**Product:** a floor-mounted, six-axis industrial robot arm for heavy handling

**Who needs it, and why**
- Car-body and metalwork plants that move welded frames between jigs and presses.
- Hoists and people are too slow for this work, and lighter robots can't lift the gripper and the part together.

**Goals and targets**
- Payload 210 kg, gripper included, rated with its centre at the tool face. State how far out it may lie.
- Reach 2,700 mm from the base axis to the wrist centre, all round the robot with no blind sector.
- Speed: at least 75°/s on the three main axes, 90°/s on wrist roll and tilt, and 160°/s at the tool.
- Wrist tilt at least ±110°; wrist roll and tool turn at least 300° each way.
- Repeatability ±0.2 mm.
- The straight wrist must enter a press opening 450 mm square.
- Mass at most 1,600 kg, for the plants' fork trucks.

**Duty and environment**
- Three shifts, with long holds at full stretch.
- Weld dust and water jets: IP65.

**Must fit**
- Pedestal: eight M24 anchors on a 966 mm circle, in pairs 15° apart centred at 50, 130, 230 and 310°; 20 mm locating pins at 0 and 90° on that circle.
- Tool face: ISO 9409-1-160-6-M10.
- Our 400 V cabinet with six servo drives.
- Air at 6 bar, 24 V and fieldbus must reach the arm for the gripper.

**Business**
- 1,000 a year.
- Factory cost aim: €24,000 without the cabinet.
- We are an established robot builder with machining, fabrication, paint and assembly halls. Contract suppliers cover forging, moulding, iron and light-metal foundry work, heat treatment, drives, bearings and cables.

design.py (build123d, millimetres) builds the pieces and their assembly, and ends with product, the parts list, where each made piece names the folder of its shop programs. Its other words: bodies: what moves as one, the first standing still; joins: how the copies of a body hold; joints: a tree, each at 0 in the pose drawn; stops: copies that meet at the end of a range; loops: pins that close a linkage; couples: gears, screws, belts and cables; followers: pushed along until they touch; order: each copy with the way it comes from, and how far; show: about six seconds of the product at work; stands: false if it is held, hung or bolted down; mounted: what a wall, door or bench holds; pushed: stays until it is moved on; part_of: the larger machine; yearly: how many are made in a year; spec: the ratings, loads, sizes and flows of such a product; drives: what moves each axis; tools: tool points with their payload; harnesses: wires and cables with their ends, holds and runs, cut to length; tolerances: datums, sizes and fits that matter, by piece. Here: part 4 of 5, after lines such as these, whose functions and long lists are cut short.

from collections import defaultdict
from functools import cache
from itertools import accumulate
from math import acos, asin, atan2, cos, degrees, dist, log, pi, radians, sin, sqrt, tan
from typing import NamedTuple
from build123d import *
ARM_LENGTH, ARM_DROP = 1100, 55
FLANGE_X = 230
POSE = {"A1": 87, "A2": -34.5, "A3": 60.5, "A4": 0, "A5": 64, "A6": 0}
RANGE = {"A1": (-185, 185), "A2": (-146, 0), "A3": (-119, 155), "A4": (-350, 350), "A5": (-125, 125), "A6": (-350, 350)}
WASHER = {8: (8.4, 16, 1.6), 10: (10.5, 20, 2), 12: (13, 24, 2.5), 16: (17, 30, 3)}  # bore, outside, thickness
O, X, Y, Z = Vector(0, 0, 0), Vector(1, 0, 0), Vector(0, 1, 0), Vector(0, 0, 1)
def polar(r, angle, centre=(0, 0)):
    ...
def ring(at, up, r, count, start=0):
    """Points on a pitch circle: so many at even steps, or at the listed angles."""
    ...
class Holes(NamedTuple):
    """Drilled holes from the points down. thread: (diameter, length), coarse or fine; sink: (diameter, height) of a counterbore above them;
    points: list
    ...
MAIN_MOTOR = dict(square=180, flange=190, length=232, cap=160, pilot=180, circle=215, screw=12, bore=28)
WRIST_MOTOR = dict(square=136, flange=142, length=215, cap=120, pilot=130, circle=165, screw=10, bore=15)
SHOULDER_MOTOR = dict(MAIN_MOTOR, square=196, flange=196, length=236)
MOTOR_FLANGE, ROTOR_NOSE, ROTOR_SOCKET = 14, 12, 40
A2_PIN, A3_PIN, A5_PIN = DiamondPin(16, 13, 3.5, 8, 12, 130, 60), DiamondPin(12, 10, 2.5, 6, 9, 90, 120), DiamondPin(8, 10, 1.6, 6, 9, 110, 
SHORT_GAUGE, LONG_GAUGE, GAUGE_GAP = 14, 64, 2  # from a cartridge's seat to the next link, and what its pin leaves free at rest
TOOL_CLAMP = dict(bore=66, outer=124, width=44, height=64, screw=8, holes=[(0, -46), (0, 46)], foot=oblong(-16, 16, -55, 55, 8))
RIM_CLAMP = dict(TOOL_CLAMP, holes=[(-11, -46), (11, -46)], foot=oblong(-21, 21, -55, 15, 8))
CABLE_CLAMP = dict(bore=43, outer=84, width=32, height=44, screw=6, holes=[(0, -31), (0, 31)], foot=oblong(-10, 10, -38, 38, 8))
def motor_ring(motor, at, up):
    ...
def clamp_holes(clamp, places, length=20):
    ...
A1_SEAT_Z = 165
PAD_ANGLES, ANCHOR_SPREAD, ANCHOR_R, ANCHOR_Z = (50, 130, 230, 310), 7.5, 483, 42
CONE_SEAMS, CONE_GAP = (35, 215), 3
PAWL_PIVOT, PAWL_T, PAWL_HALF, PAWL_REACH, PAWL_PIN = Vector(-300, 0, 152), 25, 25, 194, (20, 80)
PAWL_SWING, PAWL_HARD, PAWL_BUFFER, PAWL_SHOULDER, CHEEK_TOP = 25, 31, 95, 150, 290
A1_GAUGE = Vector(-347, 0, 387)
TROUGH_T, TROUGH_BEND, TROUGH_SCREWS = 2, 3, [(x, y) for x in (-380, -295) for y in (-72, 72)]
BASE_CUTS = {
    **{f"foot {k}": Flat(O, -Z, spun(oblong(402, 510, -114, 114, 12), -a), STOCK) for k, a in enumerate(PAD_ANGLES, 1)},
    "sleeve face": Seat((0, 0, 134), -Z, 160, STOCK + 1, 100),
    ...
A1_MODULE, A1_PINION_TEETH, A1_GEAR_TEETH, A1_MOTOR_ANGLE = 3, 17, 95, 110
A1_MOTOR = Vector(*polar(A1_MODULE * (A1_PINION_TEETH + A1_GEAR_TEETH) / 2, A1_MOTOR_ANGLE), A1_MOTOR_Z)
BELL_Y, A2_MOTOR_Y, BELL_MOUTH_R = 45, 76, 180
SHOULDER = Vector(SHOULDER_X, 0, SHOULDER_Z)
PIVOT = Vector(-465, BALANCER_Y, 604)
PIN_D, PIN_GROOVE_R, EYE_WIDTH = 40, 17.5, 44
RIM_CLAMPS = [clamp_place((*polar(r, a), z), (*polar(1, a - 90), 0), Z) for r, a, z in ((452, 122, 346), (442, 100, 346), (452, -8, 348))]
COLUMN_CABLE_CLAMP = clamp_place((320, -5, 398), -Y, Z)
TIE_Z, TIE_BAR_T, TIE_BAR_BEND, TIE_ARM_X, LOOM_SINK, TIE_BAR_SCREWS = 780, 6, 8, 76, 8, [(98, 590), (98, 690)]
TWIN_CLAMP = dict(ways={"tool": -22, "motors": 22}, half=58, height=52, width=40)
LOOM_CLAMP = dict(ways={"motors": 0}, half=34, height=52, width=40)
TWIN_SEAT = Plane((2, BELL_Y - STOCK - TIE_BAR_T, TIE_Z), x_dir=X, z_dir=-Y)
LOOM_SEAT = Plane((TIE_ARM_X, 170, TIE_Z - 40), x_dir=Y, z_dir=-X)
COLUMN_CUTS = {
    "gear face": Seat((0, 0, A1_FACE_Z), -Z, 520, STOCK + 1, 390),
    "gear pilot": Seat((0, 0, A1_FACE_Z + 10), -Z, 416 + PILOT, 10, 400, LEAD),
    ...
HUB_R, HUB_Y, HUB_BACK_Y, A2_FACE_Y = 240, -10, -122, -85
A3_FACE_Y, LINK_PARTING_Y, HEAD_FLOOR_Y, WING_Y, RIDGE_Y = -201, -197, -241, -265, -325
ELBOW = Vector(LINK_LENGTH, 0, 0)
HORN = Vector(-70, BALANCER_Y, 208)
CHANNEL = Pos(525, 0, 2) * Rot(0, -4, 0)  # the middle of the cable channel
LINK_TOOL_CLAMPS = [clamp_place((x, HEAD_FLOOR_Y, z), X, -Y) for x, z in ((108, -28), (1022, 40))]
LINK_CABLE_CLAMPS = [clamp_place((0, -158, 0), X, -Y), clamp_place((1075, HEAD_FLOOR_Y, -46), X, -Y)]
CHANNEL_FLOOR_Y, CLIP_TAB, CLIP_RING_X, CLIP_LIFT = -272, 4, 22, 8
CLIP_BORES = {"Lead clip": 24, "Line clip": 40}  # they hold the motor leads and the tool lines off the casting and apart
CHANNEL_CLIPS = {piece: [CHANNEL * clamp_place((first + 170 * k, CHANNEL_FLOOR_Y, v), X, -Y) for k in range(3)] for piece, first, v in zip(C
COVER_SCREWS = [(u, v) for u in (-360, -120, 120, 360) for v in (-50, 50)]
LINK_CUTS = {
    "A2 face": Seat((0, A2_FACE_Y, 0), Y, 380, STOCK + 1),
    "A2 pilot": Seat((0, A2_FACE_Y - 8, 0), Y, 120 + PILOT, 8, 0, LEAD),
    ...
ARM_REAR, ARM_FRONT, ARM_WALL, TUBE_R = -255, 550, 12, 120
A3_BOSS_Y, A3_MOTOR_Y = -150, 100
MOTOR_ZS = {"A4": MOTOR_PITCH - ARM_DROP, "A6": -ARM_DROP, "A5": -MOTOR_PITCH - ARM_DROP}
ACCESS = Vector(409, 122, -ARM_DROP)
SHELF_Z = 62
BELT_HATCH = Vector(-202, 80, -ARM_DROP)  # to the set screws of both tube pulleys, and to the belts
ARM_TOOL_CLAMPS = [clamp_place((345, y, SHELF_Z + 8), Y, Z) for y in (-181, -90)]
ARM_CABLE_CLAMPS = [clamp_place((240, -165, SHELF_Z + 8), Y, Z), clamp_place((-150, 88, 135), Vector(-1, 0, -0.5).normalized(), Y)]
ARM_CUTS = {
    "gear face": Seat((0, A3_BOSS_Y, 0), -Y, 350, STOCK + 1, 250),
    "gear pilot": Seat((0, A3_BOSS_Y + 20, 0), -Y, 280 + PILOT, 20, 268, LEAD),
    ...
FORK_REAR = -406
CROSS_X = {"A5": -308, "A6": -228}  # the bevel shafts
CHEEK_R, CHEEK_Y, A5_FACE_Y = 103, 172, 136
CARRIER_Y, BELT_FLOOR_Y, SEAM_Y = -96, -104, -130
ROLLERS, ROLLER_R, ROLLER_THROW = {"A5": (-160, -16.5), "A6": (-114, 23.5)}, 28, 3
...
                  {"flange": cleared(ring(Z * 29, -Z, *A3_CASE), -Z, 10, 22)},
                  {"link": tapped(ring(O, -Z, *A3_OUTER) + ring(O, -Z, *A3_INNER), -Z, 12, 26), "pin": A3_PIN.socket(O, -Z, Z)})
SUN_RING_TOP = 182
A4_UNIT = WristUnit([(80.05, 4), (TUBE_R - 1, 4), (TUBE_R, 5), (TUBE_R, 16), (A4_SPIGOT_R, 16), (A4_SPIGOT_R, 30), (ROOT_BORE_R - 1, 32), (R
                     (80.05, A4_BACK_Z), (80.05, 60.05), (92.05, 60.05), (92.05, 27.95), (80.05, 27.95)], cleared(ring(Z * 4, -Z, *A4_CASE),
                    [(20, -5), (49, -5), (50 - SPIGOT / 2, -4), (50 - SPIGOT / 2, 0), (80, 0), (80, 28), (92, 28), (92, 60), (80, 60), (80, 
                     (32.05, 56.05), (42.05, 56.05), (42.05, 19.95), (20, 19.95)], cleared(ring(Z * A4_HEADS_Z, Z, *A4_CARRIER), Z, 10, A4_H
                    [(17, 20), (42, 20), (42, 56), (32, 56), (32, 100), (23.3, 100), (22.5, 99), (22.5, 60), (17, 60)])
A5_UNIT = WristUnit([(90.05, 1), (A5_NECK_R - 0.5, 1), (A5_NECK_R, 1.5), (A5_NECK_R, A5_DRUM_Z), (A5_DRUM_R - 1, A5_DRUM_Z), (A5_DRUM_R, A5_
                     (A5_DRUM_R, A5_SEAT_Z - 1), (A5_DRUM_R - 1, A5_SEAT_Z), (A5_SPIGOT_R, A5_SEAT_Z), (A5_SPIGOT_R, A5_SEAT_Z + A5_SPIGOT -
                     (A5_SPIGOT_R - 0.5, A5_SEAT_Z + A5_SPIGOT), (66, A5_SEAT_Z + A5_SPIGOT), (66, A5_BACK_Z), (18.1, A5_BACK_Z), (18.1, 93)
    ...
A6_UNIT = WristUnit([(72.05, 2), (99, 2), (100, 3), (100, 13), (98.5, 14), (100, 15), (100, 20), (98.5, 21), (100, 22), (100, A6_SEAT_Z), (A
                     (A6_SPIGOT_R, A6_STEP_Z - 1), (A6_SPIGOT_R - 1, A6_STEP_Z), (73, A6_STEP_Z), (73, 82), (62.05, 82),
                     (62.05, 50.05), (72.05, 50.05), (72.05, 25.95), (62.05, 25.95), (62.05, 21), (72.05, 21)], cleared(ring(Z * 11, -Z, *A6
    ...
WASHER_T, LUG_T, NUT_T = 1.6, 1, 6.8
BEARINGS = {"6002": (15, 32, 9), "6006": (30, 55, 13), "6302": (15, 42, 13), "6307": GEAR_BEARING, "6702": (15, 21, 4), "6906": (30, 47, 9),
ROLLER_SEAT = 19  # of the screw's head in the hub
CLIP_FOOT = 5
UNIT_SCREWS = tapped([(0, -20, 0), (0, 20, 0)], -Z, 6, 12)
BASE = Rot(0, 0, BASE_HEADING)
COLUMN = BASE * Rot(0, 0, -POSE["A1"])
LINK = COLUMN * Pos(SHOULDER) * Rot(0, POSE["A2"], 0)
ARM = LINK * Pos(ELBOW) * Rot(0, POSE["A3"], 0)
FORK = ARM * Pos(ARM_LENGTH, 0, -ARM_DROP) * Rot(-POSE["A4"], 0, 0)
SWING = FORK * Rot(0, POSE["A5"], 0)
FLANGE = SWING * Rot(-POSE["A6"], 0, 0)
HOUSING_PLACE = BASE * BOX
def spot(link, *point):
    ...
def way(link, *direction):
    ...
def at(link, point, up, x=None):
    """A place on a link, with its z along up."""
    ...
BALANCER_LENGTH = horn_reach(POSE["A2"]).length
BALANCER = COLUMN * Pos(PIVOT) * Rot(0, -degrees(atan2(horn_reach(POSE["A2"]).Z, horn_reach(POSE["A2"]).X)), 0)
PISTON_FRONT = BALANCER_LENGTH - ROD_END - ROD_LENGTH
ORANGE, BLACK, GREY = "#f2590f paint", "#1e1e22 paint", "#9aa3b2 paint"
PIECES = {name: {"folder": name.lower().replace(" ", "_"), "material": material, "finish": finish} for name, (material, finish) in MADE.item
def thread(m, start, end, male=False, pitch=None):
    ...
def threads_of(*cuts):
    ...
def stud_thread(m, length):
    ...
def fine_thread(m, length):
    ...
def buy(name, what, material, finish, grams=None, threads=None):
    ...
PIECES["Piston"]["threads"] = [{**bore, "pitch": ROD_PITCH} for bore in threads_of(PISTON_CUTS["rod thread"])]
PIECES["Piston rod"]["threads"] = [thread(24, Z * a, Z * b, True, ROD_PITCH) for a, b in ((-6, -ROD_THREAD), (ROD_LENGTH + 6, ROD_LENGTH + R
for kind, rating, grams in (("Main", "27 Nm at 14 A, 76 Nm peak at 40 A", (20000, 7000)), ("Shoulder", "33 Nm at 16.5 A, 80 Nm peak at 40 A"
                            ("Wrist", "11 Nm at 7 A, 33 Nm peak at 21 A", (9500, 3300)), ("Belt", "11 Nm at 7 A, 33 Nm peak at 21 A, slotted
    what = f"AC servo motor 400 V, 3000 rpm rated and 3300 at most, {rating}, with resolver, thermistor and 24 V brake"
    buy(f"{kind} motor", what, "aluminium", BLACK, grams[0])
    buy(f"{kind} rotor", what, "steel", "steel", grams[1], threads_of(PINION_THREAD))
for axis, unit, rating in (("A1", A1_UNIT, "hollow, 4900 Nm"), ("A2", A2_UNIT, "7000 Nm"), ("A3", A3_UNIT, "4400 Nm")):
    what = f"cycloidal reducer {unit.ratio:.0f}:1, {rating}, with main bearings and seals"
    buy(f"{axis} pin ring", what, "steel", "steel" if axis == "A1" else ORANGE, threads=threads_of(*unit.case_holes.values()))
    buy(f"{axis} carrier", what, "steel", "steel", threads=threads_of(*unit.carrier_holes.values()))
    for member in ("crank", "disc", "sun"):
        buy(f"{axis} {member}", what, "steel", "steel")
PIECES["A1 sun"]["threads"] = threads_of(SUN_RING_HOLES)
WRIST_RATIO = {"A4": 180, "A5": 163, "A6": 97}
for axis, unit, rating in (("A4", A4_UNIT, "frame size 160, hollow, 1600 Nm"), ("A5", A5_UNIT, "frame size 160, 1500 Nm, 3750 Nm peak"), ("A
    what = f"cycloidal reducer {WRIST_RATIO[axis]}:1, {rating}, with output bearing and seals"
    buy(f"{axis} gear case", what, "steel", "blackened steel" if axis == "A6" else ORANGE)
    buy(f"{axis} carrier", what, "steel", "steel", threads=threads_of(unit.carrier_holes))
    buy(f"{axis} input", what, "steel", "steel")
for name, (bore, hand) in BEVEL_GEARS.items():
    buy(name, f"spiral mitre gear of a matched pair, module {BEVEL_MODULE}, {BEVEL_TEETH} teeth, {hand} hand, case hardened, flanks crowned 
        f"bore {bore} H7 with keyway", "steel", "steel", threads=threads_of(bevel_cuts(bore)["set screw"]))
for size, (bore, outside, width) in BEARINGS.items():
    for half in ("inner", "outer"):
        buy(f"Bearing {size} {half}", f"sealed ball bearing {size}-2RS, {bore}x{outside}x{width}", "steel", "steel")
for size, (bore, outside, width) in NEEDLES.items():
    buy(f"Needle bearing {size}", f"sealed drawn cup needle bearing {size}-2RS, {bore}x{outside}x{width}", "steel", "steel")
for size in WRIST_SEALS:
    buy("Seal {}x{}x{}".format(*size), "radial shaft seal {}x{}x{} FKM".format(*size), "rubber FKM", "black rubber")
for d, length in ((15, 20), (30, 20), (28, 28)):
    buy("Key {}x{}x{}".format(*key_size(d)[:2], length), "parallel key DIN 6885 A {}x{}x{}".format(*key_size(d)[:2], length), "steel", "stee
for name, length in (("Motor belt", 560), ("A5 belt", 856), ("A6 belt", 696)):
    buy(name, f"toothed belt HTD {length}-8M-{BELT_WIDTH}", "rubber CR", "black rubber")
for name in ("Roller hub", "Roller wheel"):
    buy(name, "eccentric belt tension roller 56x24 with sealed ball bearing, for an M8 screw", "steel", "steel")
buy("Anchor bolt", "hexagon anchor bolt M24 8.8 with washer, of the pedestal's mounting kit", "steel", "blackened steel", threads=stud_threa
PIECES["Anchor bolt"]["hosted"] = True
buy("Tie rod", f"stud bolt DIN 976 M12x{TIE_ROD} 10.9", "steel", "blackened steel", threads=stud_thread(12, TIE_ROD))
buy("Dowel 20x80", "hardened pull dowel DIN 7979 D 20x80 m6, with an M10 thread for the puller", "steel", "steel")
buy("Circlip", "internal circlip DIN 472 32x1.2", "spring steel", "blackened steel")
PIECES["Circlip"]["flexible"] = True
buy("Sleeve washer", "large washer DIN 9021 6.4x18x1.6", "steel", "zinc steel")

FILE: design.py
buy("Sleeve seal", "radial shaft seal 110x130x10 FKM", "rubber FKM", "black rubber")
buy("Sleeve ring", "ORING 105x3", "rubber NBR", "black rubber")
buy("Input seal", "radial shaft seal 36x72x10 FKM", "rubber FKM", "black rubber")
buy("Piston seal", "polyurethane piston lip seal 63x53x7.8 with back-up ring, 400 bar", "TPU", "blue plastic")
buy("Guide ring", "split piston guide ring 63x60x9.5, PTFE-bronze band", "PTFE", "brown plastic")
PIECES["Guide ring"]["flexible"] = True
buy("Head seal", "ORING 68x3", "rubber NBR", "black rubber")
buy("Rod gland", "rod guide bush 35x45x14 with rod seal and outer O-ring, 250 bar", "bronze", "bronze")
buy("Rod boot", "push-in dust boot with wiper lip for a 35 mm rod", "rubber NBR", "black rubber")
buy("Pivot bush", "plain bush 40x48x44 with grease hole and groove", "bronze", "bronze")
buy("Grease nipple", "grease nipple DIN 71412 A M6", "steel", "zinc steel", threads=stud_thread(6, 6))
buy("Rod end", "maintenance-free hydraulic rod end, bore 40, M24x2", "steel", "blackened steel", threads=[thread(24, -X * ROD_END, X * (ROD_THREAD + 4 - ROD_END), pitch=ROD_PITCH)])
buy("Accumulator", "nitrogen bladder accumulator 1.4 l, 330 bar, M20x1.5 with bonded seal", "steel", "#4a4c55 paint", 5000, fine_thread(20, 16))
buy("Pressure gauge", "pressure gauge 40 mm, 0 to 315 bar, M10x1 with bonded seal", "stainless steel", "stainless steel", 110, fine_thread(10, 8))
buy("Filling valve", "hydraulic test coupling M10x1 with check valve and bonded seal", "steel", "zinc steel", threads=fine_thread(10, 8))
buy("Bursting disc", f"bursting disc plug {BURST_BAR} bar, M12x1.5 with bonded seal", "stainless steel", "stainless steel", threads=fine_thread(12, 12))
buy("Oil plug", "magnetic screw plug M16x1.5 with sealing ring", "steel", ORANGE, threads=fine_thread(16, 10))
buy("Inspection plug", "blanking screw plug M16x1.5", "steel", ORANGE, threads=fine_thread(16, 10))
buy("Drain pipe", "oil drain extension M16x1.5, thread precoated with sealant, with a plugged end for a hose", "steel", "zinc steel", threads=fine_thread(16, 14))
buy("Gauge cartridge", "mastering gauge cartridge M8 with cap and long pin", "steel", "zinc steel", threads=stud_thread(8, 8))
buy("Short gauge", "mastering gauge cartridge M8 with cap and short pin", "steel", "zinc steel", threads=stud_thread(8, 8))
buy("Wrist gauge", "angled mastering gauge cartridge M8 with cap", "steel", "black plastic", 180, stud_thread(8, 8))
buy("Buffer", "rubber-metal stop buffer 46x22, M8", "rubber NR", "black rubber", threads=stud_thread(8, 10))
buy("Access cap", "push-in sealing cap for an 84 mm hole", "rubber NBR", "black rubber")
buy("Belt cap", "push-in sealing cap for a 44 mm hole", "rubber NBR", "black rubber")
buy("Stop buffer", "polyurethane stop buffer 50x25 on a steel plate, M10", "TPU", "black rubber", threads=stud_thread(10, 13))
buy("Tool clamp", "split conduit holder with ball seat for 66 mm corrugated conduit", "PA6", "black plastic")
buy("Rim clamp", "split conduit holder with side foot for 66 mm corrugated conduit", "PA6", "black plastic")
buy("Cable clamp", "split conduit clamp for 43 mm corrugated conduit", "PA6", "black plastic")
buy("Hose clip", "rubber-lined clip DIN 3016 for an 18 mm hose, with spacer washer", "steel", "zinc steel")
buy("Elbow coupling", "angled self-closing bulkhead air coupling M16x1.5", "brass", "nickel", 120, fine_thread(16, 24))
buy("Bulkhead socket", "straight self-closing bulkhead air coupling M16x1.5", "brass", "nickel", 70, fine_thread(16, 20))
buy("Data socket", "screened M12 panel socket, 5 poles, 60 V 4 A, IP67, M16x1.5 thread", "brass", "nickel", 25, fine_thread(16, 20))
buy("Fieldbus socket", "screened M17 hybrid panel socket, 7 poles, 60 V 8 A, IP67, M16x1.5 thread", "brass", "nickel", 45, fine_thread(16, 20))
buy("Fieldbus elbow", "screened M17 hybrid angled feed-through with plugs, 7 poles, 60 V 8 A, IP67, M16x1.5 thread", "brass", "nickel", 110, fine_thread(16, 24))
buy("Motor socket", "heavy-duty modular bulkhead socket, size 24 B, IP65, 690 V: six modules of 3 x 40 A and 4 x 10 A, and a leading earth contact", "aluminium", GREY, 520)
for piece, bore in CLIP_BORES.items():
    buy(piece, f"hinged cable clip for {bore}, M6", "PA6", "black plastic")
buy("Twin clamp", "split twin block clamp with rubber inserts for 40 and 32 mm", "PA6", "black plastic")
buy("Loom clamp", "split block clamp with a rubber insert for 32 mm", "PA6", "black plastic")
buy("Cable entry", "split cable entry frame IP65, with gasket and slit rubber inserts that have a hole for each lead", "PA6", "black plastic")
buy("Earth bar", "earth terminal bar, 10 screw terminals to 10 mm2", "brass", "brass")
buy("Valve block", "pneumatic valve terminal, five 5/2 valves, 24 V", "aluminium", "#b9b4ae plastic", 1400)
buy("Air filter", "compressed air filter regulator G3/8", "aluminium", "#8d8a90 plastic", 520)
PIECES["Valve block"]["threads"] = PIECES["Air filter"]["threads"] = threads_of(UNIT_SCREWS)
PIECES.update({"Bulkhead nut": {"bought": "ISO4035 M16x1.5"}, "Earth nut": {"bought": "ISO4032 M8"}, "Tie rod nut": {"bought": "ISO4032 M12", "finish": "blackened steel"},
               "Standoff": {"bought": "STANDOFF M3x8"}, "Earth stud": {"bought": "ROD M8x45"}, "Earth washer": {"bought": "ISO7089 M8"}})

# ---------------------------------------------------------------- copies, joins, joints and steps
# Screws of gear units and motors are class 12.9; they, the set screws and the piston rod's threads go in with thread locker.
# On aluminium their heads bear on 300 HV washers, at 110 kN (M16), 60 kN (M12) and 42 kN (M10): under 240 MPa. Friction then holds 28 kNm on A2 and 17 kNm on A3.
# Fixed faces of gear chambers, covers and boxes take liquid gasket in place of O-rings
# "glue" is anaerobic retaining compound, and "press" on a keyed hub is the light m5 fit that its set screw secures
PLACES, BODIES, JOINS, JOINTS, COUPLES = {}, defaultdict(list), [], [], []


def fit(piece, body, *places, join=None):
    """Places copies of a piece on a body and gives their names. join: (copy, kind)."""
    names = []
    for place in places:
        names.append(f"{piece}-{1 + sum(name.rpartition('-')[0] == piece for name in PLACES)}")
        PLACES[names[-1]] = place
    BODIES[body] += names
    JOINS.extend([name, *join] for name in names if join)
    return names


def put(copies, *moves):
    """A step of the order. Moves lead from the place outward: a vector, or a length along the first copy's own z."""
    path = [move if isinstance(move, Vector) else way(PLACES[copies[0]], Z * move) for move in moves]
    if len(path) == 1:
        return {"put": copies, "from": path[0].normalized(), "travel": path[0].length}
    return {"put": copies, "path": path} if path else {"put": copies}


def group(name, steps, *moves):
    return [{"group": name, "steps": steps}, put([f"@{name}"], *moves)]


def screws(body, link, holes, m, length, lift=0, kind="Screw"):
    standard = {"Button screw": "ISO7380", "Set screw": "ISO4026"}.get(kind, "ISO4762")
    name = f"{kind} M{m}x{length}"
    PIECES[name] = {"bought": f"{standard} M{m}x{length}", "finish": "#c8400a paint" if kind == "Painted screw" else "blackened steel"}
    return put(fit(name, body, *(link * place for place in holes.places(lift))), length + 1)


def washed_screws(body, link, holes, m, length, lift=0, kind="Screw"):
    name = f"Painted washer M{m}" if kind == "Painted screw" else f"Washer M{m}"
    PIECES[name] = {"bought": f"ISO7089 M{m}", "finish": "#c8400a paint" if kind == "Painted screw" else "blackened steel"}
    return [put(fit(name, body, *(link * place for place in holes.places(lift))), length), screws(body, link, holes, m, length, lift + WASHER[m][2], kind)]


def diamond_pin(body, link, pin, seat, into):
    """Pressed into a copy up to its head, with its lands square to the line from the spigot."""
    name, outward = f"Diamond pin {pin.d}", ring(O, seat.up, 1, [pin.angle])[0]
    buy(name, f"hardened diamond locating pin DIN 6321 C {pin.d}x{pin.head}", "steel", "steel")
    return put(fit(name, body, at(link, seat.points[0], seat.up, outward), join=(into, "press")), 30)


def set_screw(body, link, hole, length, tip):
    """tip: where its point comes to lie, measured along the hole's up."""
    return put(screws(body, link, hole, hole.thread[0], length, tip + length - Vector(hole.points[0]).dot(hole.up), "Set screw")["put"], 35)


def one_by_one(copies, length, centre):
    """Screws on a circle under something wider: each is brought in from its own side."""
    return [put([name], length, (PLACES[name].position - centre).normalized() * 250) for name in copies]


def on_plate(points, height):
    return Holes([(u, v, height) for u, v in points], Z, 0, 0)


def hinge(name, on, moves, place, **more):
    JOINTS.append({"name": name, "type": "hinge", "on": on, "moves": moves, "at": place.position, "axis": way(place, Z), **more})


def main_axis(name, on, moves, place):
    hinge(name, on, moves, place, range=[end - POSE[name] for end in RANGE[name]])


def couple(follows, drive, between, **how):
    COUPLES.append({"follows": follows, "drive": drive, "between": between, **how})


def bearing(size, place, housing, body, shaft, shaft_body):
    return fit(f"Bearing {size} outer", body, place, join=(housing, "glue")) + fit(f"Bearing {size} inner", shaft_body, place, join=(shaft, "press"))


def needle_bearing(size, place, housing, body, *moves):
    return put(fit(f"Needle bearing {size}", body, place, join=(housing, "press")), *moves)


def seal(size, place, housing, body, *moves):
    return put(fit(f"Seal {size}", body, place, join=(housing, "press")), *moves)


def key(body, shaft_place, d, z, length, *moves):
    place = at(shaft_place, keyseat(d, z, length).at, X)
    return put(fit("Key {}x{}x{}".format(*key_size(d)[:2], length), body, place), 5, *moves)


def motor(kind, body, rotor_body, place, rotor_place=None):
    return fit(f"{kind} motor", body, place) + fit(f"{kind} rotor", rotor_body, rotor_place or place)


def main_unit(axis, unit, case_body, case_place, carrier_body, carrier_place, sense, sun_place=None):
    """A main gear unit with its inner joints. sense: 1 if the carrier turns about the unit's z against the case as the axis goes up."""
    case, carrier = fit(f"{axis} pin ring", case_body, case_place), fit(f"{axis} carrier", carrier_body, carrier_place)
    sun = fit(f"{axis} sun", f"{axis} sun", sun_place or case_place)
    hinge(f"{axis} sun", case_body, f"{axis} sun", case_place)
    couple(f"{axis} sun", axis, [sun[0], carrier[0]], ratio=sense * unit.ratio, unit=True)
    cranks, discs, phase = [], [], -unit.pins * (case_place.inverse() * carrier_place).orientation.Z
    for k in (1, 2, 3):
        name, place = f"{axis} crank {k}", carrier_place * Pos(*polar(unit.crank_r, 120 * (k - 1)))
        cranks += fit(f"{axis} crank", name, place * Rot(0, 0, phase))
        hinge(name, carrier_body, name, place)
        couple(name, f"{axis} sun", [cranks[-1], sun[0]], ratio=-unit.pins / unit.ratio, unit=True)
    for k in (1, 2):
        name = f"{axis} disc {k}"
        place = carrier_place * Rot(0, 0, 180 * (k - 1)) * Pos(*polar(unit.throw, phase), unit.disc_z + (k - 1) * (unit.disc_t + 1))
        discs += fit(f"{axis} disc", name, place)
        hinge(name, f"{axis} crank 1", name, Pos(way(carrier_place, X * unit.crank_r)) * place)
        couple(name, f"{axis} crank 1", [discs[-1], cranks[0]], ratio=-1, unit=True)
    return case + carrier + cranks + discs + sun


def wrist_unit(axis, case_body, case_place, carrier_body, carrier_place, input_body, input_on, input_place):
    parts = fit(f"{axis} gear case", case_body, case_place) + fit(f"{axis} carrier", carrier_body, carrier_place) + fit(f"{axis} input", input_body, input_place)
    hinge(input_body, input_on, input_body, input_place)
    couple(input_body, axis, [parts[2], parts[input_on == case_body]], ratio=-WRIST_RATIO[axis], unit=True)
    return parts


def clamps(piece, clamp, body, link, places, length, way_out=(Z * 140,)):
    steps = []
    for place in places:
        steps += [put(fit(piece, body, link * place), *(way(link * place, move) for move in way_out)),
                  screws(body, link, clamp_holes(clamp, [place]), clamp["screw"], length, clamp["height"] + 4)]
    return steps


def fittings(piece, body, link, holes):
    return put(fit(piece, body, *(link * place for place in holes.places())), 30)


def bulkheads(piece, body, places, wall):
    return [put(fit(piece, body, *places), 40), put(fit("Bulkhead nut", body, *(place * Pos(0, 0, -wall - 8) for place in places)), -24)]


def pulley_on(piece, body, place, shaft, flipped=False, bonded=False):
    return fit(piece, body, place * Pos(0, 0, PULLEY_WIDTH) * Rot(180, 0, 0) if flipped else place, join=(shaft, "glue" if bonded else "press"))


def hub_screw(hub, body):
    piece = hub[0].rpartition("-")[0]
    bore = (PULLEYS | BEVEL_GEARS)[piece][0]
    return set_screw(body, PLACES[hub[0]], (pulley_cuts(piece) if piece in PULLEYS else bevel_cuts(bore))["set screw"], 6, bore / 2)


def slid_on(hub, body, *moves):
    """A gear or pulley goes onto its shaft with the set screw in it."""
    return group(f"{hub[0]} with screw", [put(hub), hub_screw(hub, body)], *(move if isinstance(move, Vector) else way(PLACES[hub[0]], Z * move) for move in moves))


def behind(piece, body, apex, *moves):
    return put(fit(piece, body, apex * Pos(0, 0, BEVEL_BACK)), *moves)


main_axis("A1", "base", "column", at(BASE, O, -Z))
main_axis("A2", "column", "link", at(LINK, O, Y))
main_axis("A3", "link", "arm", at(ARM, O, Y))
main_axis("A4", "arm", "fork", at(FORK, O, -X))
main_axis("A5", "fork", "swing", at(FORK, O, Y))
main_axis("A6", "swing", "flange", at(SWING, X * FLANGE_X, -X))

# Base and axis 1. The robot is built and wired on an open stand, and goes onto its pedestal last
A1_PLACE = at(COLUMN, Z * A1_SEAT_Z, Z)
A1_SUN = A1_PLACE * Rot(0, 0, A1_MOTOR_ANGLE)
A1_ROTOR = at(COLUMN, A1_MOTOR, Z) * Rot(0, 0, A1_MOTOR_ANGLE)
A1_PINION = A1_ROTOR * Pos(0, 0, -ROTOR_NOSE - 62)
ORDER = [
    put(fit("Base", "base", BASE)),
    *group("cable sleeve", [
        put(fit("Cable sleeve", "base", sleeve := BASE * Pos(0, 0, 124))),
        {"put": fit("Sleeve ring", "base", sleeve * Pos(0, 0, SLEEVE_GROOVE[1] + 2)), "in_place": "opened"}], -Z * 300),
    fittings("Sleeve washer", "base", sleeve, SLEEVE_CUTS["screws"]),
    screws("base", sleeve, SLEEVE_CUTS["screws"], 6, 20, WASHER_T),
    *(fittings("Stop buffer", "base", BASE, BASE_CUTS[f"buffer {k}"]) for k in (1, 2)),
    put(fit("Stop pawl", "pawl", at(BASE, PAWL_PIVOT - X * (PAWL_T / 2), X) * Rot(0, 0, -PAWL_SWING)), Z * 180),
    put(fit("Dowel 20x80", "base", BASE * BASE_CUTS["pawl pin"].places(2 - BASE_CUTS["pawl pin"].depth)[0], join=("Base-1", "press")), 180),
    put(fit("Drain pipe", "base", BASE * BASE_CUTS["drain"].places()[0]), 240),
    *group("column", [
        put(fit("Column", "column", COLUMN)),
        *group("A1 gear unit", [
            put(main_unit("A1", A1_UNIT, "column", A1_PLACE, "base", at(BASE, Z * A1_SEAT_Z, Z), 1, A1_SUN)),
            put(fit("Centre gear", "A1 sun", gear := A1_SUN * Pos(0, 0, SUN_RING_TOP)), 30),
            screws("A1 sun", gear, CENTRE_GEAR_CUTS["screws"], 8, 35)], -Z * 120),
        screws("column", A1_PLACE, A1_UNIT.case_holes["flange"], 16, 55)], Z * 300),
    screws("base", BASE, BASE_CUTS["carrier screws"], 16, 60),
    put(fit("Cable trough", "base", BASE), -100),
    screws("base", BASE, BASE_CUTS["trough screws"], 6, 12, TROUGH_T, "Button screw"),
    put(fit("Sleeve seal", "column", at(COLUMN, Vector(COLUMN_CUTS["seal seat"].at) + Z * 10, -Z), join=("Column-1", "press")), -60),
    *group("A1 motor", [
        put(A1_DRIVE := motor("Main", "column", "A1 rotor", at(COLUMN, A1_MOTOR, Z, -Y), A1_ROTOR)),
        *group("A1 pinion", [put(fit("A1 pinion", "A1 rotor", A1_PINION)), key("A1 rotor", A1_PINION, 28, 81, 28)], -Z * 50),
        screws("A1 rotor", A1_PINION, Holes([Z * 9], -Z, 0, 0), 8, 110)], Z * 600),
    screws("column", COLUMN, COLUMN_CUTS["A1 motor screws"], 12, 35, MOTOR_FLANGE),
    *clamps("Cable clamp", CABLE_CLAMP, "column", COLUMN, [COLUMN_CABLE_CLAMP], 60),
    *clamps("Rim clamp", RIM_CLAMP, "column", COLUMN, RIM_CLAMPS, 80, (Z * 10, Y * 150)),
    fittings("Oil plug", "column", COLUMN, COLUMN_CUTS["A1 oil plug"]),
    put(fit("Gauge cartridge", "column", at(COLUMN, A1_GAUGE, Z)), LONG_GAUGE),
    *(fittings("Stop buffer", "column", COLUMN, COLUMN_CUTS[f"buffer {k}"]) for k in (1, 2)),
    put(fit("Tie bar", "column", COLUMN), way(COLUMN, -Y * 200)),
    screws("column", COLUMN, COLUMN_CUTS["tie bar screws"], 8, 20, TIE_BAR_T),
    put(fit("Twin clamp", "column", COLUMN * TWIN_SEAT.location), 60),
    screws("column", COLUMN, TIE_BAR_CUTS["twin clamp"], 6, 50, TWIN_CLAMP["height"] - LOOM_SINK),
    put(fit("Loom clamp", "column", COLUMN * LOOM_SEAT.location), 60),
    screws("column", COLUMN, TIE_BAR_CUTS["loom clamp"], 6, 50, LOOM_CLAMP["height"] - LOOM_SINK),
]
hinge("pawl", "base", "pawl", at(BASE, PAWL_PIVOT, X), range=[0, 2 * PAWL_SWING])
hinge("A1 rotor", "column", "A1 rotor", A1_ROTOR)
couple("A1 rotor", "A1 sun", ["A1 pinion-1", "Centre gear-1"], ratio=-A1_GEAR_TEETH / A1_PINION_TEETH)

# Axis 2 and the link
A2_PLACE = at(COLUMN, SHOULDER + Y * A2_FACE_Y, Y)
GUARD = at(COLUMN, SHOULDER + Y * (BELL_Y - 1), -Y) * Rot(0, 0, -79)
ORDER += [
    put(fit("Input seal", "column", at(COLUMN, SHOULDER + Y * (BELL_Y + 18.5), -Y), join=("Column-1", "press")), 40),
    put(main_unit("A2", A2_UNIT, "column", A2_PLACE, "link", at(LINK, Y * A2_FACE_Y, Y), 1), -100),
    screws("column", A2_PLACE, A2_UNIT.case_holes["flange"], 16, 45, kind="Painted screw"),
    put(A2_DRIVE := motor("Shoulder", "column", "A2 sun", at(COLUMN, SHOULDER + Y * A2_MOTOR_Y, Y)), 300),
    screws("column", COLUMN, COLUMN_CUTS["A2 motor screws"], 12, 35, MOTOR_FLANGE),
    fittings("Oil plug", "column", COLUMN, COLUMN_CUTS["A2 oil plugs"]),
    put(fit("Guard strip", "column", GUARD), 150),
    *(screws("column", GUARD, holes, 6, 12, kind="Button screw") for holes in GUARD_CUTS.values()),
    *group("link", [
        put(fit("Link", "link", LINK)),
        diamond_pin("link", LINK, A2_PIN, LINK_CUTS["A2 pin"], "Link-1"),
        diamond_pin("link", LINK, A3_PIN, LINK_CUTS["A3 pin"], "Link-1"),
        *(put(fit("Gauge cartridge", "link", LINK * LINK_CUTS[f"{axis} gauge"].places()[0]), LONG_GAUGE) for axis in ("A2", "A3"))], way(LINK, -Y * 150)),
    *washed_screws("link", LINK, LINK_CUTS["A2 screws"], 16, 65, kind="Painted screw"),
]

# Counterbalance
ALONG_ROD = way(BALANCER, X)
ORDER += [
    *group("counterbalance", [
        put(fit("Cylinder foot", "cylinder", BALANCER)),
        put(fit("Pivot bush", "cylinder", at(BALANCER, Y * (EYE_WIDTH / 2), -Y), join=("Cylinder foot-1", "press")), 60),
        fittings("Grease nipple", "cylinder", BALANCER, FOOT_CUTS["grease way"]),
        put(fit("Cylinder barrel", "cylinder", at(BALANCER, X * (FOOT_FACE - BARREL_SEAT), X)), 30),
        *group("piston", [
            put(fit("Piston rod", "rod", rod := at(BALANCER, X * PISTON_FRONT, X))),
            put(fit("Piston", "rod", rod * Pos(0, 0, -PISTON_LENGTH)), -50),
            {"put": fit("Piston seal", "rod", rod * Pos(0, 0, SEAL_GROOVE[1] - PISTON_LENGTH)), "in_place": "opened"},
            {"put": fit("Guide ring", "rod", *(rod * Pos(0, 0, z + 0.1 - PISTON_LENGTH) for _, z, _ in GUIDE_GROOVES)), "in_place": "opened"}], ALONG_ROD * 300),
        *group("cylinder head", [
            put(fit("Cylinder head", "cylinder", BALANCER)),
            put(fit("Rod gland", "cylinder", at(BALANCER, HEAD_CUTS["gland seat"].at, X), join=("Cylinder head-1", "press")), 30),
            put(fit("Head seal", "cylinder", at(BALANCER, X * (HEAD_BACK + BARREL_SEAT + 1.2), -X)), 20),
            fittings("Accumulator", "cylinder", BALANCER, HEAD_CUTS["ports"]),
            fittings("Filling valve", "cylinder", BALANCER, HEAD_CUTS["gallery 1"]),
            fittings("Bursting disc", "cylinder", BALANCER, HEAD_CUTS["relief port"]),
            fittings("Pressure gauge", "cylinder", BALANCER, HEAD_CUTS["gallery 2"])], ALONG_ROD * 620),
        put(fit("Hood front", "cylinder", hood_front := at(BALANCER, X * HEAD_FRONT, X)), 300),
        put(fit("Tie rod", "cylinder", *(BALANCER * place for place in FOOT_CUTS["tie bolts"].places(TIE_ROD - 25))), TIE_ROD + 1),
        put(fit("Tie rod nut", "cylinder", *(BALANCER * place for place in FOOT_CUTS["tie bolts"].places(HOOD_FRONT - FOOT_FACE))), 30),
        put(fit("Rod boot", "cylinder", at(BALANCER, X * HOOD_FRONT, X), join=("Hood front-1", "press")), 250),
        put(fit("Rod end", "rod", BALANCER * Pos(BALANCER_LENGTH, 0, 0)), ALONG_ROD * 50)], way(BALANCER, Z * 350)),
    put(fit("Pivot pin", "column", at(COLUMN, COLUMN_CUTS["pivot face"].at, -Y)), 270),
    set_screw("column", COLUMN, COLUMN_CUTS["pin screw"], 16, PIVOT.Z + PIN_GROOVE_R),
    put(fit("Horn pin", "link", at(LINK, LINK_CUTS["horn face"].at, -Y)), 180),
    set_screw("link", LINK, LINK_CUTS["pin screw"], 16, HORN.Z + PIN_GROOVE_R),
    *group("hood", [
        put(fit("Hood", "cylinder", BALANCER)),
        put(fit("Hood band", "cylinder", BALANCER, join=("Hood-1", "weld")), 300),
        put(fit("Hood end", "cylinder", at(BALANCER, X * (HOOD_BACK + 4), X), join=("Hood-1", "weld")), -30)], way(BALANCER, Z * 320)),
    *(screws("cylinder", hood_front, holes, 5, 12, HOOD_T + 0.1, "Button screw") for holes in FRONT_PLATE_CUTS.values()),
    screws("cylinder", BALANCER, FOOT_CUTS["hood screw"], 5, 12, 2 * HOOD_T, "Button screw"),
    screws("cylinder", hood_front, FRONT_PLATE_THREADS, 8, 10, kind="Button screw"),
]
hinge("balancer", "column", "cylinder", at(BALANCER, O, Y))
STROKE = [FOOT_FACE - BARREL_SEAT + PISTON_LENGTH - PISTON_FRONT, HEAD_BACK + BARREL_SEAT + 2.4 - PISTON_FRONT]
JOINTS.append({"name": "stroke", "type": "slide", "on": "cylinder", "moves": "rod", "at": BALANCER.position, "axis": ALONG_ROD, "range": STROKE})

# Axis 3 and the arm
A3_PLACE = at(ARM, Y * A3_FACE_Y, Y)
ROOT = at(ARM, (ARM_FRONT, 0, -ARM_DROP), X)
ORDER += [
    *group("arm", [
        put(fit("Arm", "arm", ARM)),
        put(fit("Input seal", "arm", at(ARM, ARM_CUTS["seal seat"].at, -Y), join=("Arm-1", "press")), 100),
        needle_bearing("HK4520", at(ARM, ARM_CUTS["tube bearing seat"].at, -X), "Arm-1", "arm", 140),
        *(fittings("Stop buffer", "arm", ARM, ARM_CUTS[f"buffer {k}"]) for k in (1, 2)),
        put(main_unit("A3", A3_UNIT, "arm", A3_PLACE, "link", at(LINK, ELBOW + Y * A3_FACE_Y, Y), -1), -300),
        screws("arm", A3_PLACE, A3_UNIT.case_holes["flange"], 10, 45, kind="Painted screw"),
        put(A3_DRIVE := motor("Main", "arm", "A3 sun", at(ARM, Y * A3_MOTOR_Y, Y)), 80),
        screws("arm", ARM, ARM_CUTS["A3 motor screws"], 12, 35, MOTOR_FLANGE),
        put(fit("Wrist root", "arm", ROOT), 30),
        *washed_screws("arm", ARM, ARM_CUTS["wrist screws"], 12, 45, 18)], way(ARM, Y * 100)),
    *washed_screws("link", LINK, LINK_CUTS["A3 screws"], 12, 55, kind="Painted screw"),
]

# The wrist, built on a bench with its long shafts
AHEAD, RIGHT, NOSE = way(FORK, X), way(FORK, -Y), way(SWING, X)
HALF_TOOTH = Rot(0, 0, 180 / BEVEL_TEETH)
A4_PLACE = at(ARM, (A4_FACE_X, 0, -ARM_DROP), -X)
A5_PLACE, A6_PLACE = at(SWING, Y * A5_FACE_Y, -Y), at(SWING, X * (FLANGE_X - FLANGE_T), -X)
A6_BEVEL = at(SWING, O, X, -Y) * HALF_TOOTH
LONG_SHAFT = {axis: at(ARM, (x, 0, -ARM_DROP), X, -Y) for axis, x in SHAFT_X.items()}
BEVEL_APEX = {axis: at(FORK, X * x, -Y, -X) * HALF_TOOTH for axis, x in CROSS_X.items()}
LONG_APEX = {axis: at(FORK, X * x, -X, -Y) for axis, x in CROSS_X.items()}
CROSS_APEX = {"A5": at(FORK, O, -Y), "A6": at(SWING, O, -Y)}
CARRIER, JOURNAL_PLACE = at(FORK, Y * CARRIER_Y, -Y), at(SWING, SWING_CUTS["journal seat"].at, -Y)

def bevel_shaft(axis, piece):
    """Each bearing is pressed on by its inner ring, with the shaft's far end on the anvil: the outer one first, the inner one in the carrier."""
    body, shaft, place = f"{axis} bevel", f"{piece}-1", BEVEL_APEX[axis] * Pos(0, 0, BEVEL_FRONT)
    hinge(body, "fork", body, place)
    return [seal("15x35x7", at(CARRIER, Vector(CARRIER_CUTS[f"{axis} seal seat"].at) + Z * 7, -Z), "Bevel carrier-1", "fork", -30),
            *group(f"{shaft} with bearing", [
                put(fit(piece, body, place)),
                put(bearing("6302", at(CARRIER, CARRIER_CUTS[f"{axis} outer seat"].at, Z), "Bevel carrier-1", "fork", shaft, body), 80)], RIGHT * 100),
            put(bearing("6302", at(CARRIER, CARRIER_CUTS[f"{axis} inner seat"].at, -Z), "Bevel carrier-1", "fork", shaft, body), 50),
            behind("Shaft spacer", body, BEVEL_APEX[axis], -40),
            *(key(body, place, 15, *seat) for seat in BEVEL_SHAFTS[axis].keys),
            *slid_on(fit("Shaft bevel gear", body, BEVEL_APEX[axis], join=(shaft, "press")), body, -40)]


def side_belt(axis, drive_shaft, piece, body, shaft, bonded=False):
    """The belt goes slack over both pulleys; then its roller is turned into it and clamped."""
    plane, roller = Pos(0, 0, -PULLEY_Y[axis]), f"{axis} roller"
    driven = pulley_on(piece, body, CROSS_APEX[axis] * plane, shaft, bonded=bonded)
    belt = fit(f"{axis} belt", "fork", at(FORK, (CROSS_X[axis], PULLEY_Y[axis] - 2.5, 0), -Y))
    driver = pulley_on("Shaft pulley", f"{axis} bevel", BEVEL_APEX[axis] * plane, drive_shaft, flipped=True)
    hole, lift = FORK_CUTS[f"{axis} roller screw"], PULLEY_Y["A6"] - PULLEY_Y[axis]
    place = FORK * hole.places(lift)[0] * Pos(ROLLER_THROW, 0, 0)
    wheel = fit("Roller wheel", roller, place)
    hinge(roller, "fork", roller, place)
    couple(f"{axis} bevel", body, driver + driven, belt=belt[0])
    couple(roller, f"{axis} bevel", wheel + driver, belt=belt[0], crossed=True)
    return [*slid_on(driven, body, 70), *slid_on(driver, f"{axis} bevel", -70), {"put": belt, "in_place": "threaded"},
            *([fittings("Roller post", "fork", FORK, hole)] if lift else []),
            put(fit("Roller hub", "fork", place) + wheel, 60), screws("fork", FORK, hole, 8, 60 if lift else 30, lift + ROLLER_SEAT)]


def steady(x):
    """Its inner ring is bonded to the A6 shaft, and its outer ring slides in the A5 tube."""
    place = LONG_SHAFT["A6"] * Pos(0, 0, x - MOTOR_SOCKET_X)
    return put(fit("Bearing 6702 inner", "A6 rotor", place, join=("A6 shaft-1", "glue")) + fit("Bearing 6702 outer", "A5 tube", place), MOTOR_SOCKET_X - x - 10)


ORDER += [
    *group("wrist", [
        put(fit("Fork", "fork", FORK)),
        put(bearing("6002", at(FORK, FORK_CUTS["shaft bearing seat"].at, -X), "Fork-1", "fork", "A6 shaft-1", "A6 rotor"), 130),
        put(fit("Circlip", "fork", at(FORK, CIRCLIP_GROOVE.at, -X) * Pos(0, 0, 0.05), join=("Fork-1", "snap")), 120),
        put(bearing("6006", at(FORK, FORK_CUTS["tube bearing seat"].at, -X), "Fork-1", "fork", "A5 tube-1", "A5 tube"), 60),
        *group("seal ring", [
            put(fit("Seal ring", "fork", seal_ring := at(FORK, FORK_CUTS["tube bearing seat"].at, -X) * Pos(0, 0, BEARINGS["6006"][2]), join=("Fork-1", "glue"))),
            seal("30x42x7", at(seal_ring, Z * SEAL_RING[0][1], -Z), "Seal ring-1", "fork", 20)], -AHEAD * 50),
        *group("A5 tube", [
            put(fit("A5 tube", "A5 tube", LONG_SHAFT["A5"])),
            needle_bearing("HK1516", LONG_SHAFT["A5"] * Pos(0, 0, NOSE_NEEDLE_Z), "A5 tube-1", "A5 tube", 30),
            seal("15x21x3", LONG_SHAFT["A5"] * Pos(0, 0, A5_TUBE.length - 4), "A5 tube-1", "A5 tube", 20)], -AHEAD * 100),
        behind("A5 tube spacer", "A5 tube", LONG_APEX["A5"], -32, RIGHT * 180),
        key("A5 tube", LONG_SHAFT["A5"], 30, *A5_TUBE.keys[1], AHEAD * 26, RIGHT * 150),
        *slid_on(fit("Tube bevel gear", "A5 tube", LONG_APEX["A5"], join=("A5 tube-1", "press")), "A5 tube", -27, RIGHT * 180),
        *group("A6 shaft", [put(fit("A6 shaft", "A6 rotor", LONG_SHAFT["A6"])), steady(STEADY_X)], -AHEAD * 1100),
        behind("A6 shaft spacer", "A6 rotor", LONG_APEX["A6"], -42, RIGHT * 180),
        key("A6 rotor", LONG_SHAFT["A6"], 15, *A6_SHAFT.keys[-1], RIGHT * 150),
        *slid_on(fit("A6 shaft gear", "A6 rotor", LONG_APEX["A6"], join=("A6 shaft-1", "press")), "A6 rotor", -27, RIGHT * 180),
        *group("bevel carrier", [put(fit("Bevel carrier", "fork", CARRIER)), *bevel_shaft("A5", "Bevel shaft"), *bevel_shaft("A6", "A6 bevel shaft")], RIGHT * 120),
        screws("fork", CARRIER, CARRIER_CUTS["screws"], 5, 16),
        put(wrist_unit("A4", "arm", A4_PLACE, "fork", a4_carrier := at(FORK, X * FORK_REAR, -X), "A4 tube", "arm", A4_PLACE * Rot(0, 0, 180)), 1000),
        screws("fork", a4_carrier, A4_UNIT.carrier_holes, 10, 110),
        *group("A4 tube", [
            put(fit("A4 tube", "A4 tube", LONG_SHAFT["A4"], join=("A4 input-1", "press"))),
            needle_bearing("HK3016", LONG_SHAFT["A4"], "A4 tube-1", "A4 tube", -30),
            key("A4 tube", LONG_SHAFT["A4"], 45, *A4_TUBE.keys[1])], -AHEAD * 930),
        *(fittings("Buffer", "fork", FORK, FORK_CUTS[f"buffer {k}"]) for k in (1, 2)),
        *group("swing housing", [
            put(fit("Swing housing", "swing", SWING)),
            diamond_pin("swing", SWING, A5_PIN, SWING_CUTS["A5 pin"], "Swing housing-1"),
            put(wrist_unit("A5", "swing", A5_PLACE, "fork", a5_carrier := at(FORK, Y * A5_FACE_Y, -Y), "A5 input", "fork", a5_carrier), -80),
            screws("swing", A5_PLACE, A5_UNIT.case_holes, 8, 60, kind="Painted screw")], RIGHT * (A5_SPIGOT + 0.4), AHEAD * 260),
        *washed_screws("fork", FORK, FORK_CUTS["A5 screws"], 10, 40, kind="Painted screw"),
        put(fit("Cheek cap", "fork", at(FORK, Y * (CHEEK_Y - 24), Y), join=("Fork-1", "glue")), 40),
        put(bearing("6906", at(SWING, SWING_CUTS["bearing seat"].at, -Y), "Swing housing-1", "swing", "Cross tube-1", "A6 cross"), 90),
        *group("journal", [
            put(fit("Swing journal", "swing", JOURNAL_PLACE)),
            put(bearing("6914", at(FORK, FORK_CUTS["bearing seat"].at, -Y), "Fork-1", "fork", "Swing journal-1", "swing"), -40),
            seal("30x42x7", at(JOURNAL_PLACE, Z * JOURNAL_SEAL_Z, -Z), "Swing journal-1", "swing", 20),
            needle_bearing("HK3016", JOURNAL_PLACE * Pos(0, 0, JOURNAL_NEEDLE_Z), "Swing journal-1", "swing", 30)], RIGHT * 90),
        screws("swing", JOURNAL_PLACE, JOURNAL_CUTS["screws"], 5, 45),
        put(fit("Cross tube", "A6 cross", cross_tube := CROSS_APEX["A6"] * Pos(0, 0, BEVEL_FRONT + CROSS_TUBE.length) * Rot(180, 0, 0)), -120),
        behind("Tube spacer", "A6 cross", CROSS_APEX["A6"], -45, NOSE * 240),
        key("A6 cross", cross_tube, 30, *CROSS_TUBE.keys[1], -RIGHT * 30, NOSE * 190),
        *slid_on(fit("Tube bevel gear", "A6 cross", CROSS_APEX["A6"], join=("Cross tube-1", "press")), "A6 cross", -33, NOSE * 240),
        key("A6 cross", cross_tube, 30, *CROSS_TUBE.keys[0], RIGHT * 40),
        *group("cross shaft", [
            put(fit("Cross shaft", "A5 input", cross_shaft := CROSS_APEX["A5"] * Pos(0, 0, -CROSS_SHAFT_Y), join=("A5 input-1", "glue"))),
            key("A5 input", cross_shaft, 15, *CROSS_SHAFT.keys[0])], RIGHT * 240),
        seal("15x21x3", cross_tube * Pos(0, 0, CROSS_TUBE.cup[1] - 3), "Cross tube-1", "A6 cross", -60),
        needle_bearing("HK1516", cross_tube, "Cross tube-1", "A6 cross", -60),
        key("A5 input", cross_shaft, 15, *CROSS_SHAFT.keys[1], RIGHT * 40),
        *side_belt("A6", "A6 bevel shaft-1", "Tube pulley", "A6 cross", "Cross tube-1"),
        *side_belt("A5", "Bevel shaft-1", "Cross pulley", "A5 input", "Cross shaft-1", CROSS_SHAFT.bonded),
        *group("A6 gear unit", [
            put(wrist_unit("A6", "swing", A6_PLACE, "flange", at(FLANGE, X * (FLANGE_X - FLANGE_T), -X), "A6 input", "swing", A6_BEVEL * Pos(0, 0, FLANGE_X - FLANGE_T) * Rot(180, 0, 0))),
            # The inner ring is bonded against the shaft's shoulder. The outer ring slides in the swing housing, and draws out with the unit
            put(fit("Bearing 6307 inner", "A6 input", gear_bearing := at(SWING, X * BEARING_WEB_XS[1], -X), join=("A6 input-1", "glue"))
                + fit("Bearing 6307 outer", "swing", gear_bearing), 90),
            *slid_on(fit("Shaft bevel gear", "A6 input", A6_BEVEL, join=("A6 input-1", "glue")), "A6 input", -40)], NOSE * 180),
        screws("swing", A6_PLACE, A6_UNIT.case_holes, 8, 30),
        put(fit("Tool flange", "flange", tool_flange := at(FLANGE, X * (FLANGE_X - FLANGE_T), X)), 30),
        screws("flange", tool_flange, FLANGE_CUTS["carrier screws"], 8, 25),
        put(fit("Belt cover", "fork", FORK), RIGHT * 60),
        screws("fork", FORK, BELT_COVER_CUTS["screws"], 6, 25, kind="Painted screw"),
        fittings("Hose clip", "fork", FORK, BELT_COVER_CUTS["hose clip"]),
        screws("fork", FORK, BELT_COVER_CUTS["hose clip"], 8, 16, CLIP_FOOT),
        fittings("Inspection plug", "fork", FORK, BELT_COVER_CUTS["plug"]),
        *(fittings("Oil plug", "fork", FORK, FORK_CUTS[f"{name} plug"]) for name in ("drain", "level", "fill")),
        *(fittings("Oil plug", "swing", SWING, SWING_CUTS[f"{name} plug"]) for name in ("drain", "fill")),
        *(screws("swing", SWING, SWING_CUTS[f"{name} nose screw"], 8, 10, kind="Painted screw") for name in NOSE_SCREWS),
        fittings("Short gauge", "fork", FORK, FORK_CUTS["gauge"]),
        put(fit("Gauge holder", "swing", holder := SWING * HOLDER_SEAT.location), 20),
        screws("swing", holder, HOLDER_CUTS["screws"], 5, 16),
        fittings("Short gauge", "swing", holder, HOLDER_CUTS["gauge"])], AHEAD * 1000),
    # A4 is turned by hand to bring the fork's narrow side over each screw
    *one_by_one(screws("arm", A4_PLACE, A4_UNIT.case_holes, 8, 25, kind="Painted screw")["put"], 26, spot(A4_PLACE, Z * Vector(A4_UNIT.case_holes.points[0]).Z)),
]
hinge("A6 cross", "swing", "A6 cross", CROSS_APEX["A6"])
hinge("A5 tube", "fork", "A5 tube", at(FORK, X * FORK_REAR, -X))
hinge("A6 rotor", "fork", "A6 rotor", at(FORK, X * FORK_REAR, -X))
couple("A6 cross", "A6 input", ["Tube bevel gear-2", "Shaft bevel gear-3"], ratio=1)
couple("A5 tube", "A5 bevel", ["Tube bevel gear-1", "Shaft bevel gear-1"], ratio=-1)
couple("A6 rotor", "A6 bevel", ["A6 shaft gear-1", "Shaft bevel gear-2"], ratio=-1)


# Belts and motors behind the elbow
WRIST_DRIVES = {}
for axis, z in MOTOR_ZS.items():
    place = at(ARM, (ARM_REAR, 0, z), -X)
    WRIST_DRIVES[axis] = motor("Wrist" if axis == "A6" else "Belt", "arm", f"{axis} rotor", place, place * Rot(0, 0, 180))


def motor_holes(axis):
    return Holes(motor_ring(WRIST_MOTOR, (ARM_REAR, 0, MOTOR_ZS[axis]), -X), -X, 0, 0)


def motor_belt(axis, piece, tube_size):
    """The tube's pulley is locked through the hatch. The motor brings its pulley into the slack belt, slides outward to tension it, and is clamped."""
    body, place = f"{axis} rotor", at(ARM, (PULLEY_X[axis], 0, MOTOR_ZS[axis]), X, -Y)
    hinge(body, "arm", body, at(ARM, (ARM_REAR, 0, MOTOR_ZS[axis]), -X))
    driven = pulley_on(piece, f"{axis} tube", LONG_SHAFT[axis] * Pos(0, 0, -PULLEY_LIP), f"{axis} tube-1", flipped=True)
    belt = fit("Motor belt", "arm", at(ARM, (PULLEY_X[axis] + 2.5, 0, -ARM_DROP), X, Z * (MOTOR_ZS[axis] + ARM_DROP)))
    driver = fit(f"{axis} motor pulley", body, place)
    couple(body, f"{axis} tube", driver + driven, belt=belt[0])
    return [key(f"{axis} tube", LONG_SHAFT[axis], tube_size.d, *tube_size.keys[0], -AHEAD * 120), put(driven, 130),
            put(hub_screw(driven, f"{axis} tube")["put"], 90), {"put": belt, "in_place": "threaded"},
            *group(f"{axis} motor", [
                put(WRIST_DRIVES[axis]),
                *group(f"{axis} motor pulley", [put(driver), key(body, place, *motor_pulley_key(axis))], AHEAD * 50),
                screws(body, place, Holes([Z * draw_screw_seat(axis)], Z, 0, 0), 8, DRAW_SCREW[axis])], -AHEAD * 130),
            *washed_screws("arm", ARM, motor_holes(axis), 10, 35, MOTOR_FLANGE)]


ORDER += [
    *motor_belt("A4", "A4 pulley", A4_TUBE),
    *motor_belt("A5", "Tube pulley", A5_TUBE),
    put(WRIST_DRIVES["A6"], 70),
    screws("arm", ARM, motor_holes("A6"), 10, 35, MOTOR_FLANGE),
    put(fit("Belt cap", "arm", at(ARM, BELT_HATCH, Y), join=("Arm-1", "press")), 30),
]

# Fittings, clamps and the tool supply on the arm
COUPLING_FACE = at(ARM, X * (COUPLING_X + COUPLING_T), X)
ELBOWS = [COUPLING_FACE * Pos(*p) * Rot(0, 0, a) for p, a in zip(COUPLINGS, (90, 112, 116, 116))]
AIR_LINES, BUS_LINE = (0, 1, 3), 2  # their places on the coupling plate and on the connector panel
ORDER += [
    put(fit("Access cap", "arm", at(ARM, ACCESS, Y), join=("Arm-1", "press")), 30),
    *(fittings("Oil plug", "arm", ARM, ARM_CUTS[name]) for name in ("side plug", "A3 oil plug")),
    put(fit("Wrist gauge", "arm", at(ROOT, ROOT_CUTS["gauge cartridge"].points[0], KNOB_UP, -Z)), 30),
    screws("link", LINK, LINK_CUTS["earth screw"], 6, 12, LUG_T, "Earth screw"),
    *(put(fit(piece, "link", *(LINK * place for place in places)), 70) for piece, places in CHANNEL_CLIPS.items()),
    screws("link", LINK, LINK_CUTS["channel clips"], 6, 12, CLIP_TAB, "Button screw"),
    *clamps("Cable clamp", CABLE_CLAMP, "link", LINK, LINK_CABLE_CLAMPS, 60),
    *clamps("Tool clamp", TOOL_CLAMP, "link", LINK, LINK_TOOL_CLAMPS, 80),
    put(fit("Clamp shelf", "arm", ARM * Pos(0, 0, SHELF_Z)), 100),
    *clamps("Tool clamp", TOOL_CLAMP, "arm", ARM, ARM_TOOL_CLAMPS[1:], 90),
    *clamps("Tool clamp", TOOL_CLAMP, "arm", ARM, ARM_TOOL_CLAMPS[:1], 80),
    *clamps("Cable clamp", CABLE_CLAMP, "arm", ARM, ARM_CABLE_CLAMPS, 60),
    *group("tool supply", [
        put(fit("Coupling plate", "arm", ARM)),
        *bulkheads("Elbow coupling", "arm", [ELBOWS[k] for k in AIR_LINES], COUPLING_T),
        *bulkheads("Fieldbus elbow", "arm", [ELBOWS[BUS_LINE]], COUPLING_T),
        put(fit("Valve block", "arm", at(ARM, (COUPLING_X, *VALVE_BLOCK), -X)), 30),
        put(fit("Air filter", "arm", at(ARM, (COUPLING_X, *FILTER), -X)), 30),
        screws("arm", COUPLING_FACE, on_plate([hole[:2] for hole in COUPLING_HOLES[len(COUPLINGS):]], 0), 6, 12, kind="Button screw")], way(ARM, Y * 100)),
    screws("arm", ARM, ARM_CUTS["plate screws"], 10, 20, COUPLING_T),
]

# Connector housing and resolver box
PANEL_PLACE = HOUSING_PLACE * Pos(0, 0, HOUSING_DEPTH)
LID_PLACE = HOUSING_PLACE * RDC * Pos(0, 0, RDC_DEPTH)
BOARD_PLACE = LID_PLACE * Pos(0, 0, LID_T - 8) * Rot(0, 180, 0)
INLETS = [PANEL_PLACE * Pos(u, v, LID_T) for u, v in TOOL_INLETS]
# Two nuts lock the earth stud to the panel. A third clamps the lug inside, and a fourth the cell's earth lead outside
STUD_OUT, STUD_IN = at(PANEL_PLACE, (*EARTH_STUD, LID_T), Z), at(PANEL_PLACE, (*EARTH_STUD, 0), -Z)
SHROUD_HALVES = [BASE * Rot(0, 0, seam) for seam in CONE_SEAMS]
SHROUD_OUT = way(SHROUD_HALVES[1], Y * 560)
ORDER += [
    put(fit("Connector housing", "base", HOUSING_PLACE), 40),
    screws("base", HOUSING_PLACE, HOUSING_CUTS["base screws"], 8, 20),
    put(fit("Earth bar", "base", HOUSING_PLACE * EARTH_BAR), 160),
    screws("base", HOUSING_PLACE, HOUSING_CUTS["bar screws"], 5, 20, BAR_HEIGHT),
    put(fit("Cable entry", "base", HOUSING_PLACE * Pos(0, 0, HOUSING_FLOOR)), 160),
    screws("base", HOUSING_PLACE, HOUSING_CUTS["entry screws"], 5, 25, ENTRY_T),
    put(fit("Resolver box", "base", HOUSING_PLACE * RDC), 30),
    *group("resolver lid", [
        put(fit("Resolver lid", "base", LID_PLACE)),
        put(fit("Standoff", "base", *(at(LID_PLACE, (u, v, LID_T), -Z) for u, v in BOARD_HOLES), join=("Resolver lid-1", "press")), -15),
        put(fit("Resolver board", "base", BOARD_PLACE), 20),
        screws("base", BOARD_PLACE, on_plate(BOARD_HOLES, BOARD_T), 3, 6)], way(LID_PLACE, Z * 50)),
    screws("base", LID_PLACE, on_plate(RDC_SCREWS, LID_T), 5, 75),
    *group("connector panel", [
        put(fit("Connector panel", "base", PANEL_PLACE)),
        put(fit("Motor socket", "base", PANEL_PLACE * Pos(*MOTOR_SOCKET, LID_T)), 30),
        screws("base", PANEL_PLACE, PANEL_CUTS["socket screws"], 4, 10, 5),
        *bulkheads("Bulkhead socket", "base", [INLETS[k] for k in AIR_LINES], LID_T),
        *bulkheads("Fieldbus socket", "base", [INLETS[BUS_LINE]], LID_T),
        *bulkheads("Data socket", "base", [PANEL_PLACE * Pos(*DATA_SOCKET, LID_T)], LID_T),
        put(fit("Earth stud", "base", STUD_OUT * Pos(0, 0, 22)), 50),
        *(put(fit(piece, "base", place * Pos(0, 0, z)), 30) for piece, place, z in (
            ("Earth nut", STUD_IN, 0), ("Earth nut", STUD_OUT, 0), ("Earth washer", STUD_IN, NUT_T + LUG_T), ("Earth nut", STUD_IN, NUT_T + LUG_T + WASHER_T),
            ("Earth washer", STUD_OUT, NUT_T), ("Earth washer", STUD_OUT, NUT_T + WASHER_T), ("Earth nut", STUD_OUT, NUT_T + 2 * WASHER_T)))], way(PANEL_PLACE, Z * 50)),
    screws("base", PANEL_PLACE, on_plate(PANEL_SCREWS, LID_T), 6, 12, kind="Button screw"),
    put(fit("Link cover", "link", link_cover := at(LINK * CHANNEL, Y * RIDGE_Y, -Y)), 40),
    screws("link", link_cover, on_plate(COVER_SCREWS, LINK_COVER.t), 6, 12, kind="Button screw"),
    # The shroud goes on last, the way it comes off for service
    {**put(fit("Shroud", "base", SHROUD_HALVES[0]), SHROUD_OUT), "turn": {"at": O, "axis": Z, "angle": 180}},
    put(fit("Shroud", "base", SHROUD_HALVES[1]), SHROUD_OUT),
    *(screws("base", half, holes, 6, 12, kind="Button screw") for half in SHROUD_HALVES for holes in SHROUD_CUTS.values()),
    *one_by_one(fit("Anchor bolt", "base", *(BASE * place for place in BASE_CUTS["anchors"].places())), ANCHOR_Z + 8, Z * ANCHOR_Z),
]

# ---------------------------------------------------------------- wiring
# The cabinet holds the six servo drivers, the brake outputs, the main contactor and the stop circuit, which cuts the drives and drops the brakes.
#   400 V three-phase from each driver, 14 A to A1 and A3, 16.5 A to A2 (40 A peak) and 7 A to A4-A6 (21 A peak):
#     one module of the motor socket, single torsion wires with earth, M23 power plug of each motor
#   24 V, 1 A for each brake: the same module, two wires, the same M23 plug
#   24 V, 0.75 A and RS-485 for the resolver board: data socket, data cable, J7; the board makes its 5 V and 3.3 V
#   resolver and thermistor of each motor: J1 to J6 of the board, a cable of four pairs with its screen on pin 9, M23 resolver plug
#   air at 6 bar by three couplings, fieldbus and 24 V, 4 A by a hybrid socket: tool conduit, coupling plate, filter and valve block
#   earth: from the motor socket's leading contact and the panel's stud to the earth bar, and a wire each from there to the base, the link
#     and the leading contact of every motor; column and arm have it from their motors' flanges
# Both bundles lie free for 1.2 m from the entry frame to the twin clamp, each in its own sleeve, and A1 twists them by 155 degrees a metre.
# If the 0.65 m along the axis took it all that would be 285, so every lead and hose through A1 is of a grade for 360.
TORSION = "torsion grade 360 deg/m"
DATA_NETS = ["+24V", "GND", "DATA_A", "DATA_B", "SCREEN"]
BUS_NETS = ["TOOL_24V", "TOOL_0V", "TX+", "TX-", "RX+", "RX-", "SCREEN"]
CORE_COLOURS = ("white", "brown", "green", "yellow", "grey", "pink", "blue", "red")
MOTORS = {1: A1_DRIVE[0], 2: A2_DRIVE[0], 3: A3_DRIVE[0], **{k: WRIST_DRIVES[f"A{k}"][0] for k in (4, 5, 6)}}


def resolver_nets(axis):
    return ["EXC_A", "EXC_B", f"SINP{axis}", f"SINN{axis}", f"COSP{axis}", f"COSN{axis}", f"KTY{axis}", "GND", "SCREEN"]


def cores(nets, supply=0.05):
    """Pin to pin; the first pair carries the supply's amps, and the screen goes by its drain wire."""
    return [[net, str(pin), str(pin), "black" if net == "SCREEN" else CORE_COLOURS[pin - 1], supply if pin < 3 else 0.05] for pin, net in enumerate(nets, 1)]

def end(copy, by, point, out, **more):
    """A cable's end, in the coordinates of the copy that it is on."""
    return {"on": copy, "by": by, "at": spot(PLACES[copy], point), "out": way(PLACES[copy], out), **more}


def hold(link, point, along, **how):
    return {"at": spot(link, point), "along": way(link, along).normalized(), **how}


def clamped(copy):
    return hold(PLACES[copy], Z * (CABLE_CLAMP if "Cable" in copy else TOOL_CLAMP)["height"], X, by=copy)


def led(link, *points):
    return [spot(link, point) for point in points]


def motor_plugs(axis):
    power, resolver = motor_sockets(SHOULDER_MOTOR if axis == 2 else MAIN_MOTOR if axis <= 3 else WRIST_MOTOR)
    return {f"m{axis}": end(MOTORS[axis], "M23 6", *power, amps=28, mm2=4, keyed="by its length and label"),
            f"r{axis}": end(MOTORS[axis], "M23 12", *resolver, keyed="by its length and label")}
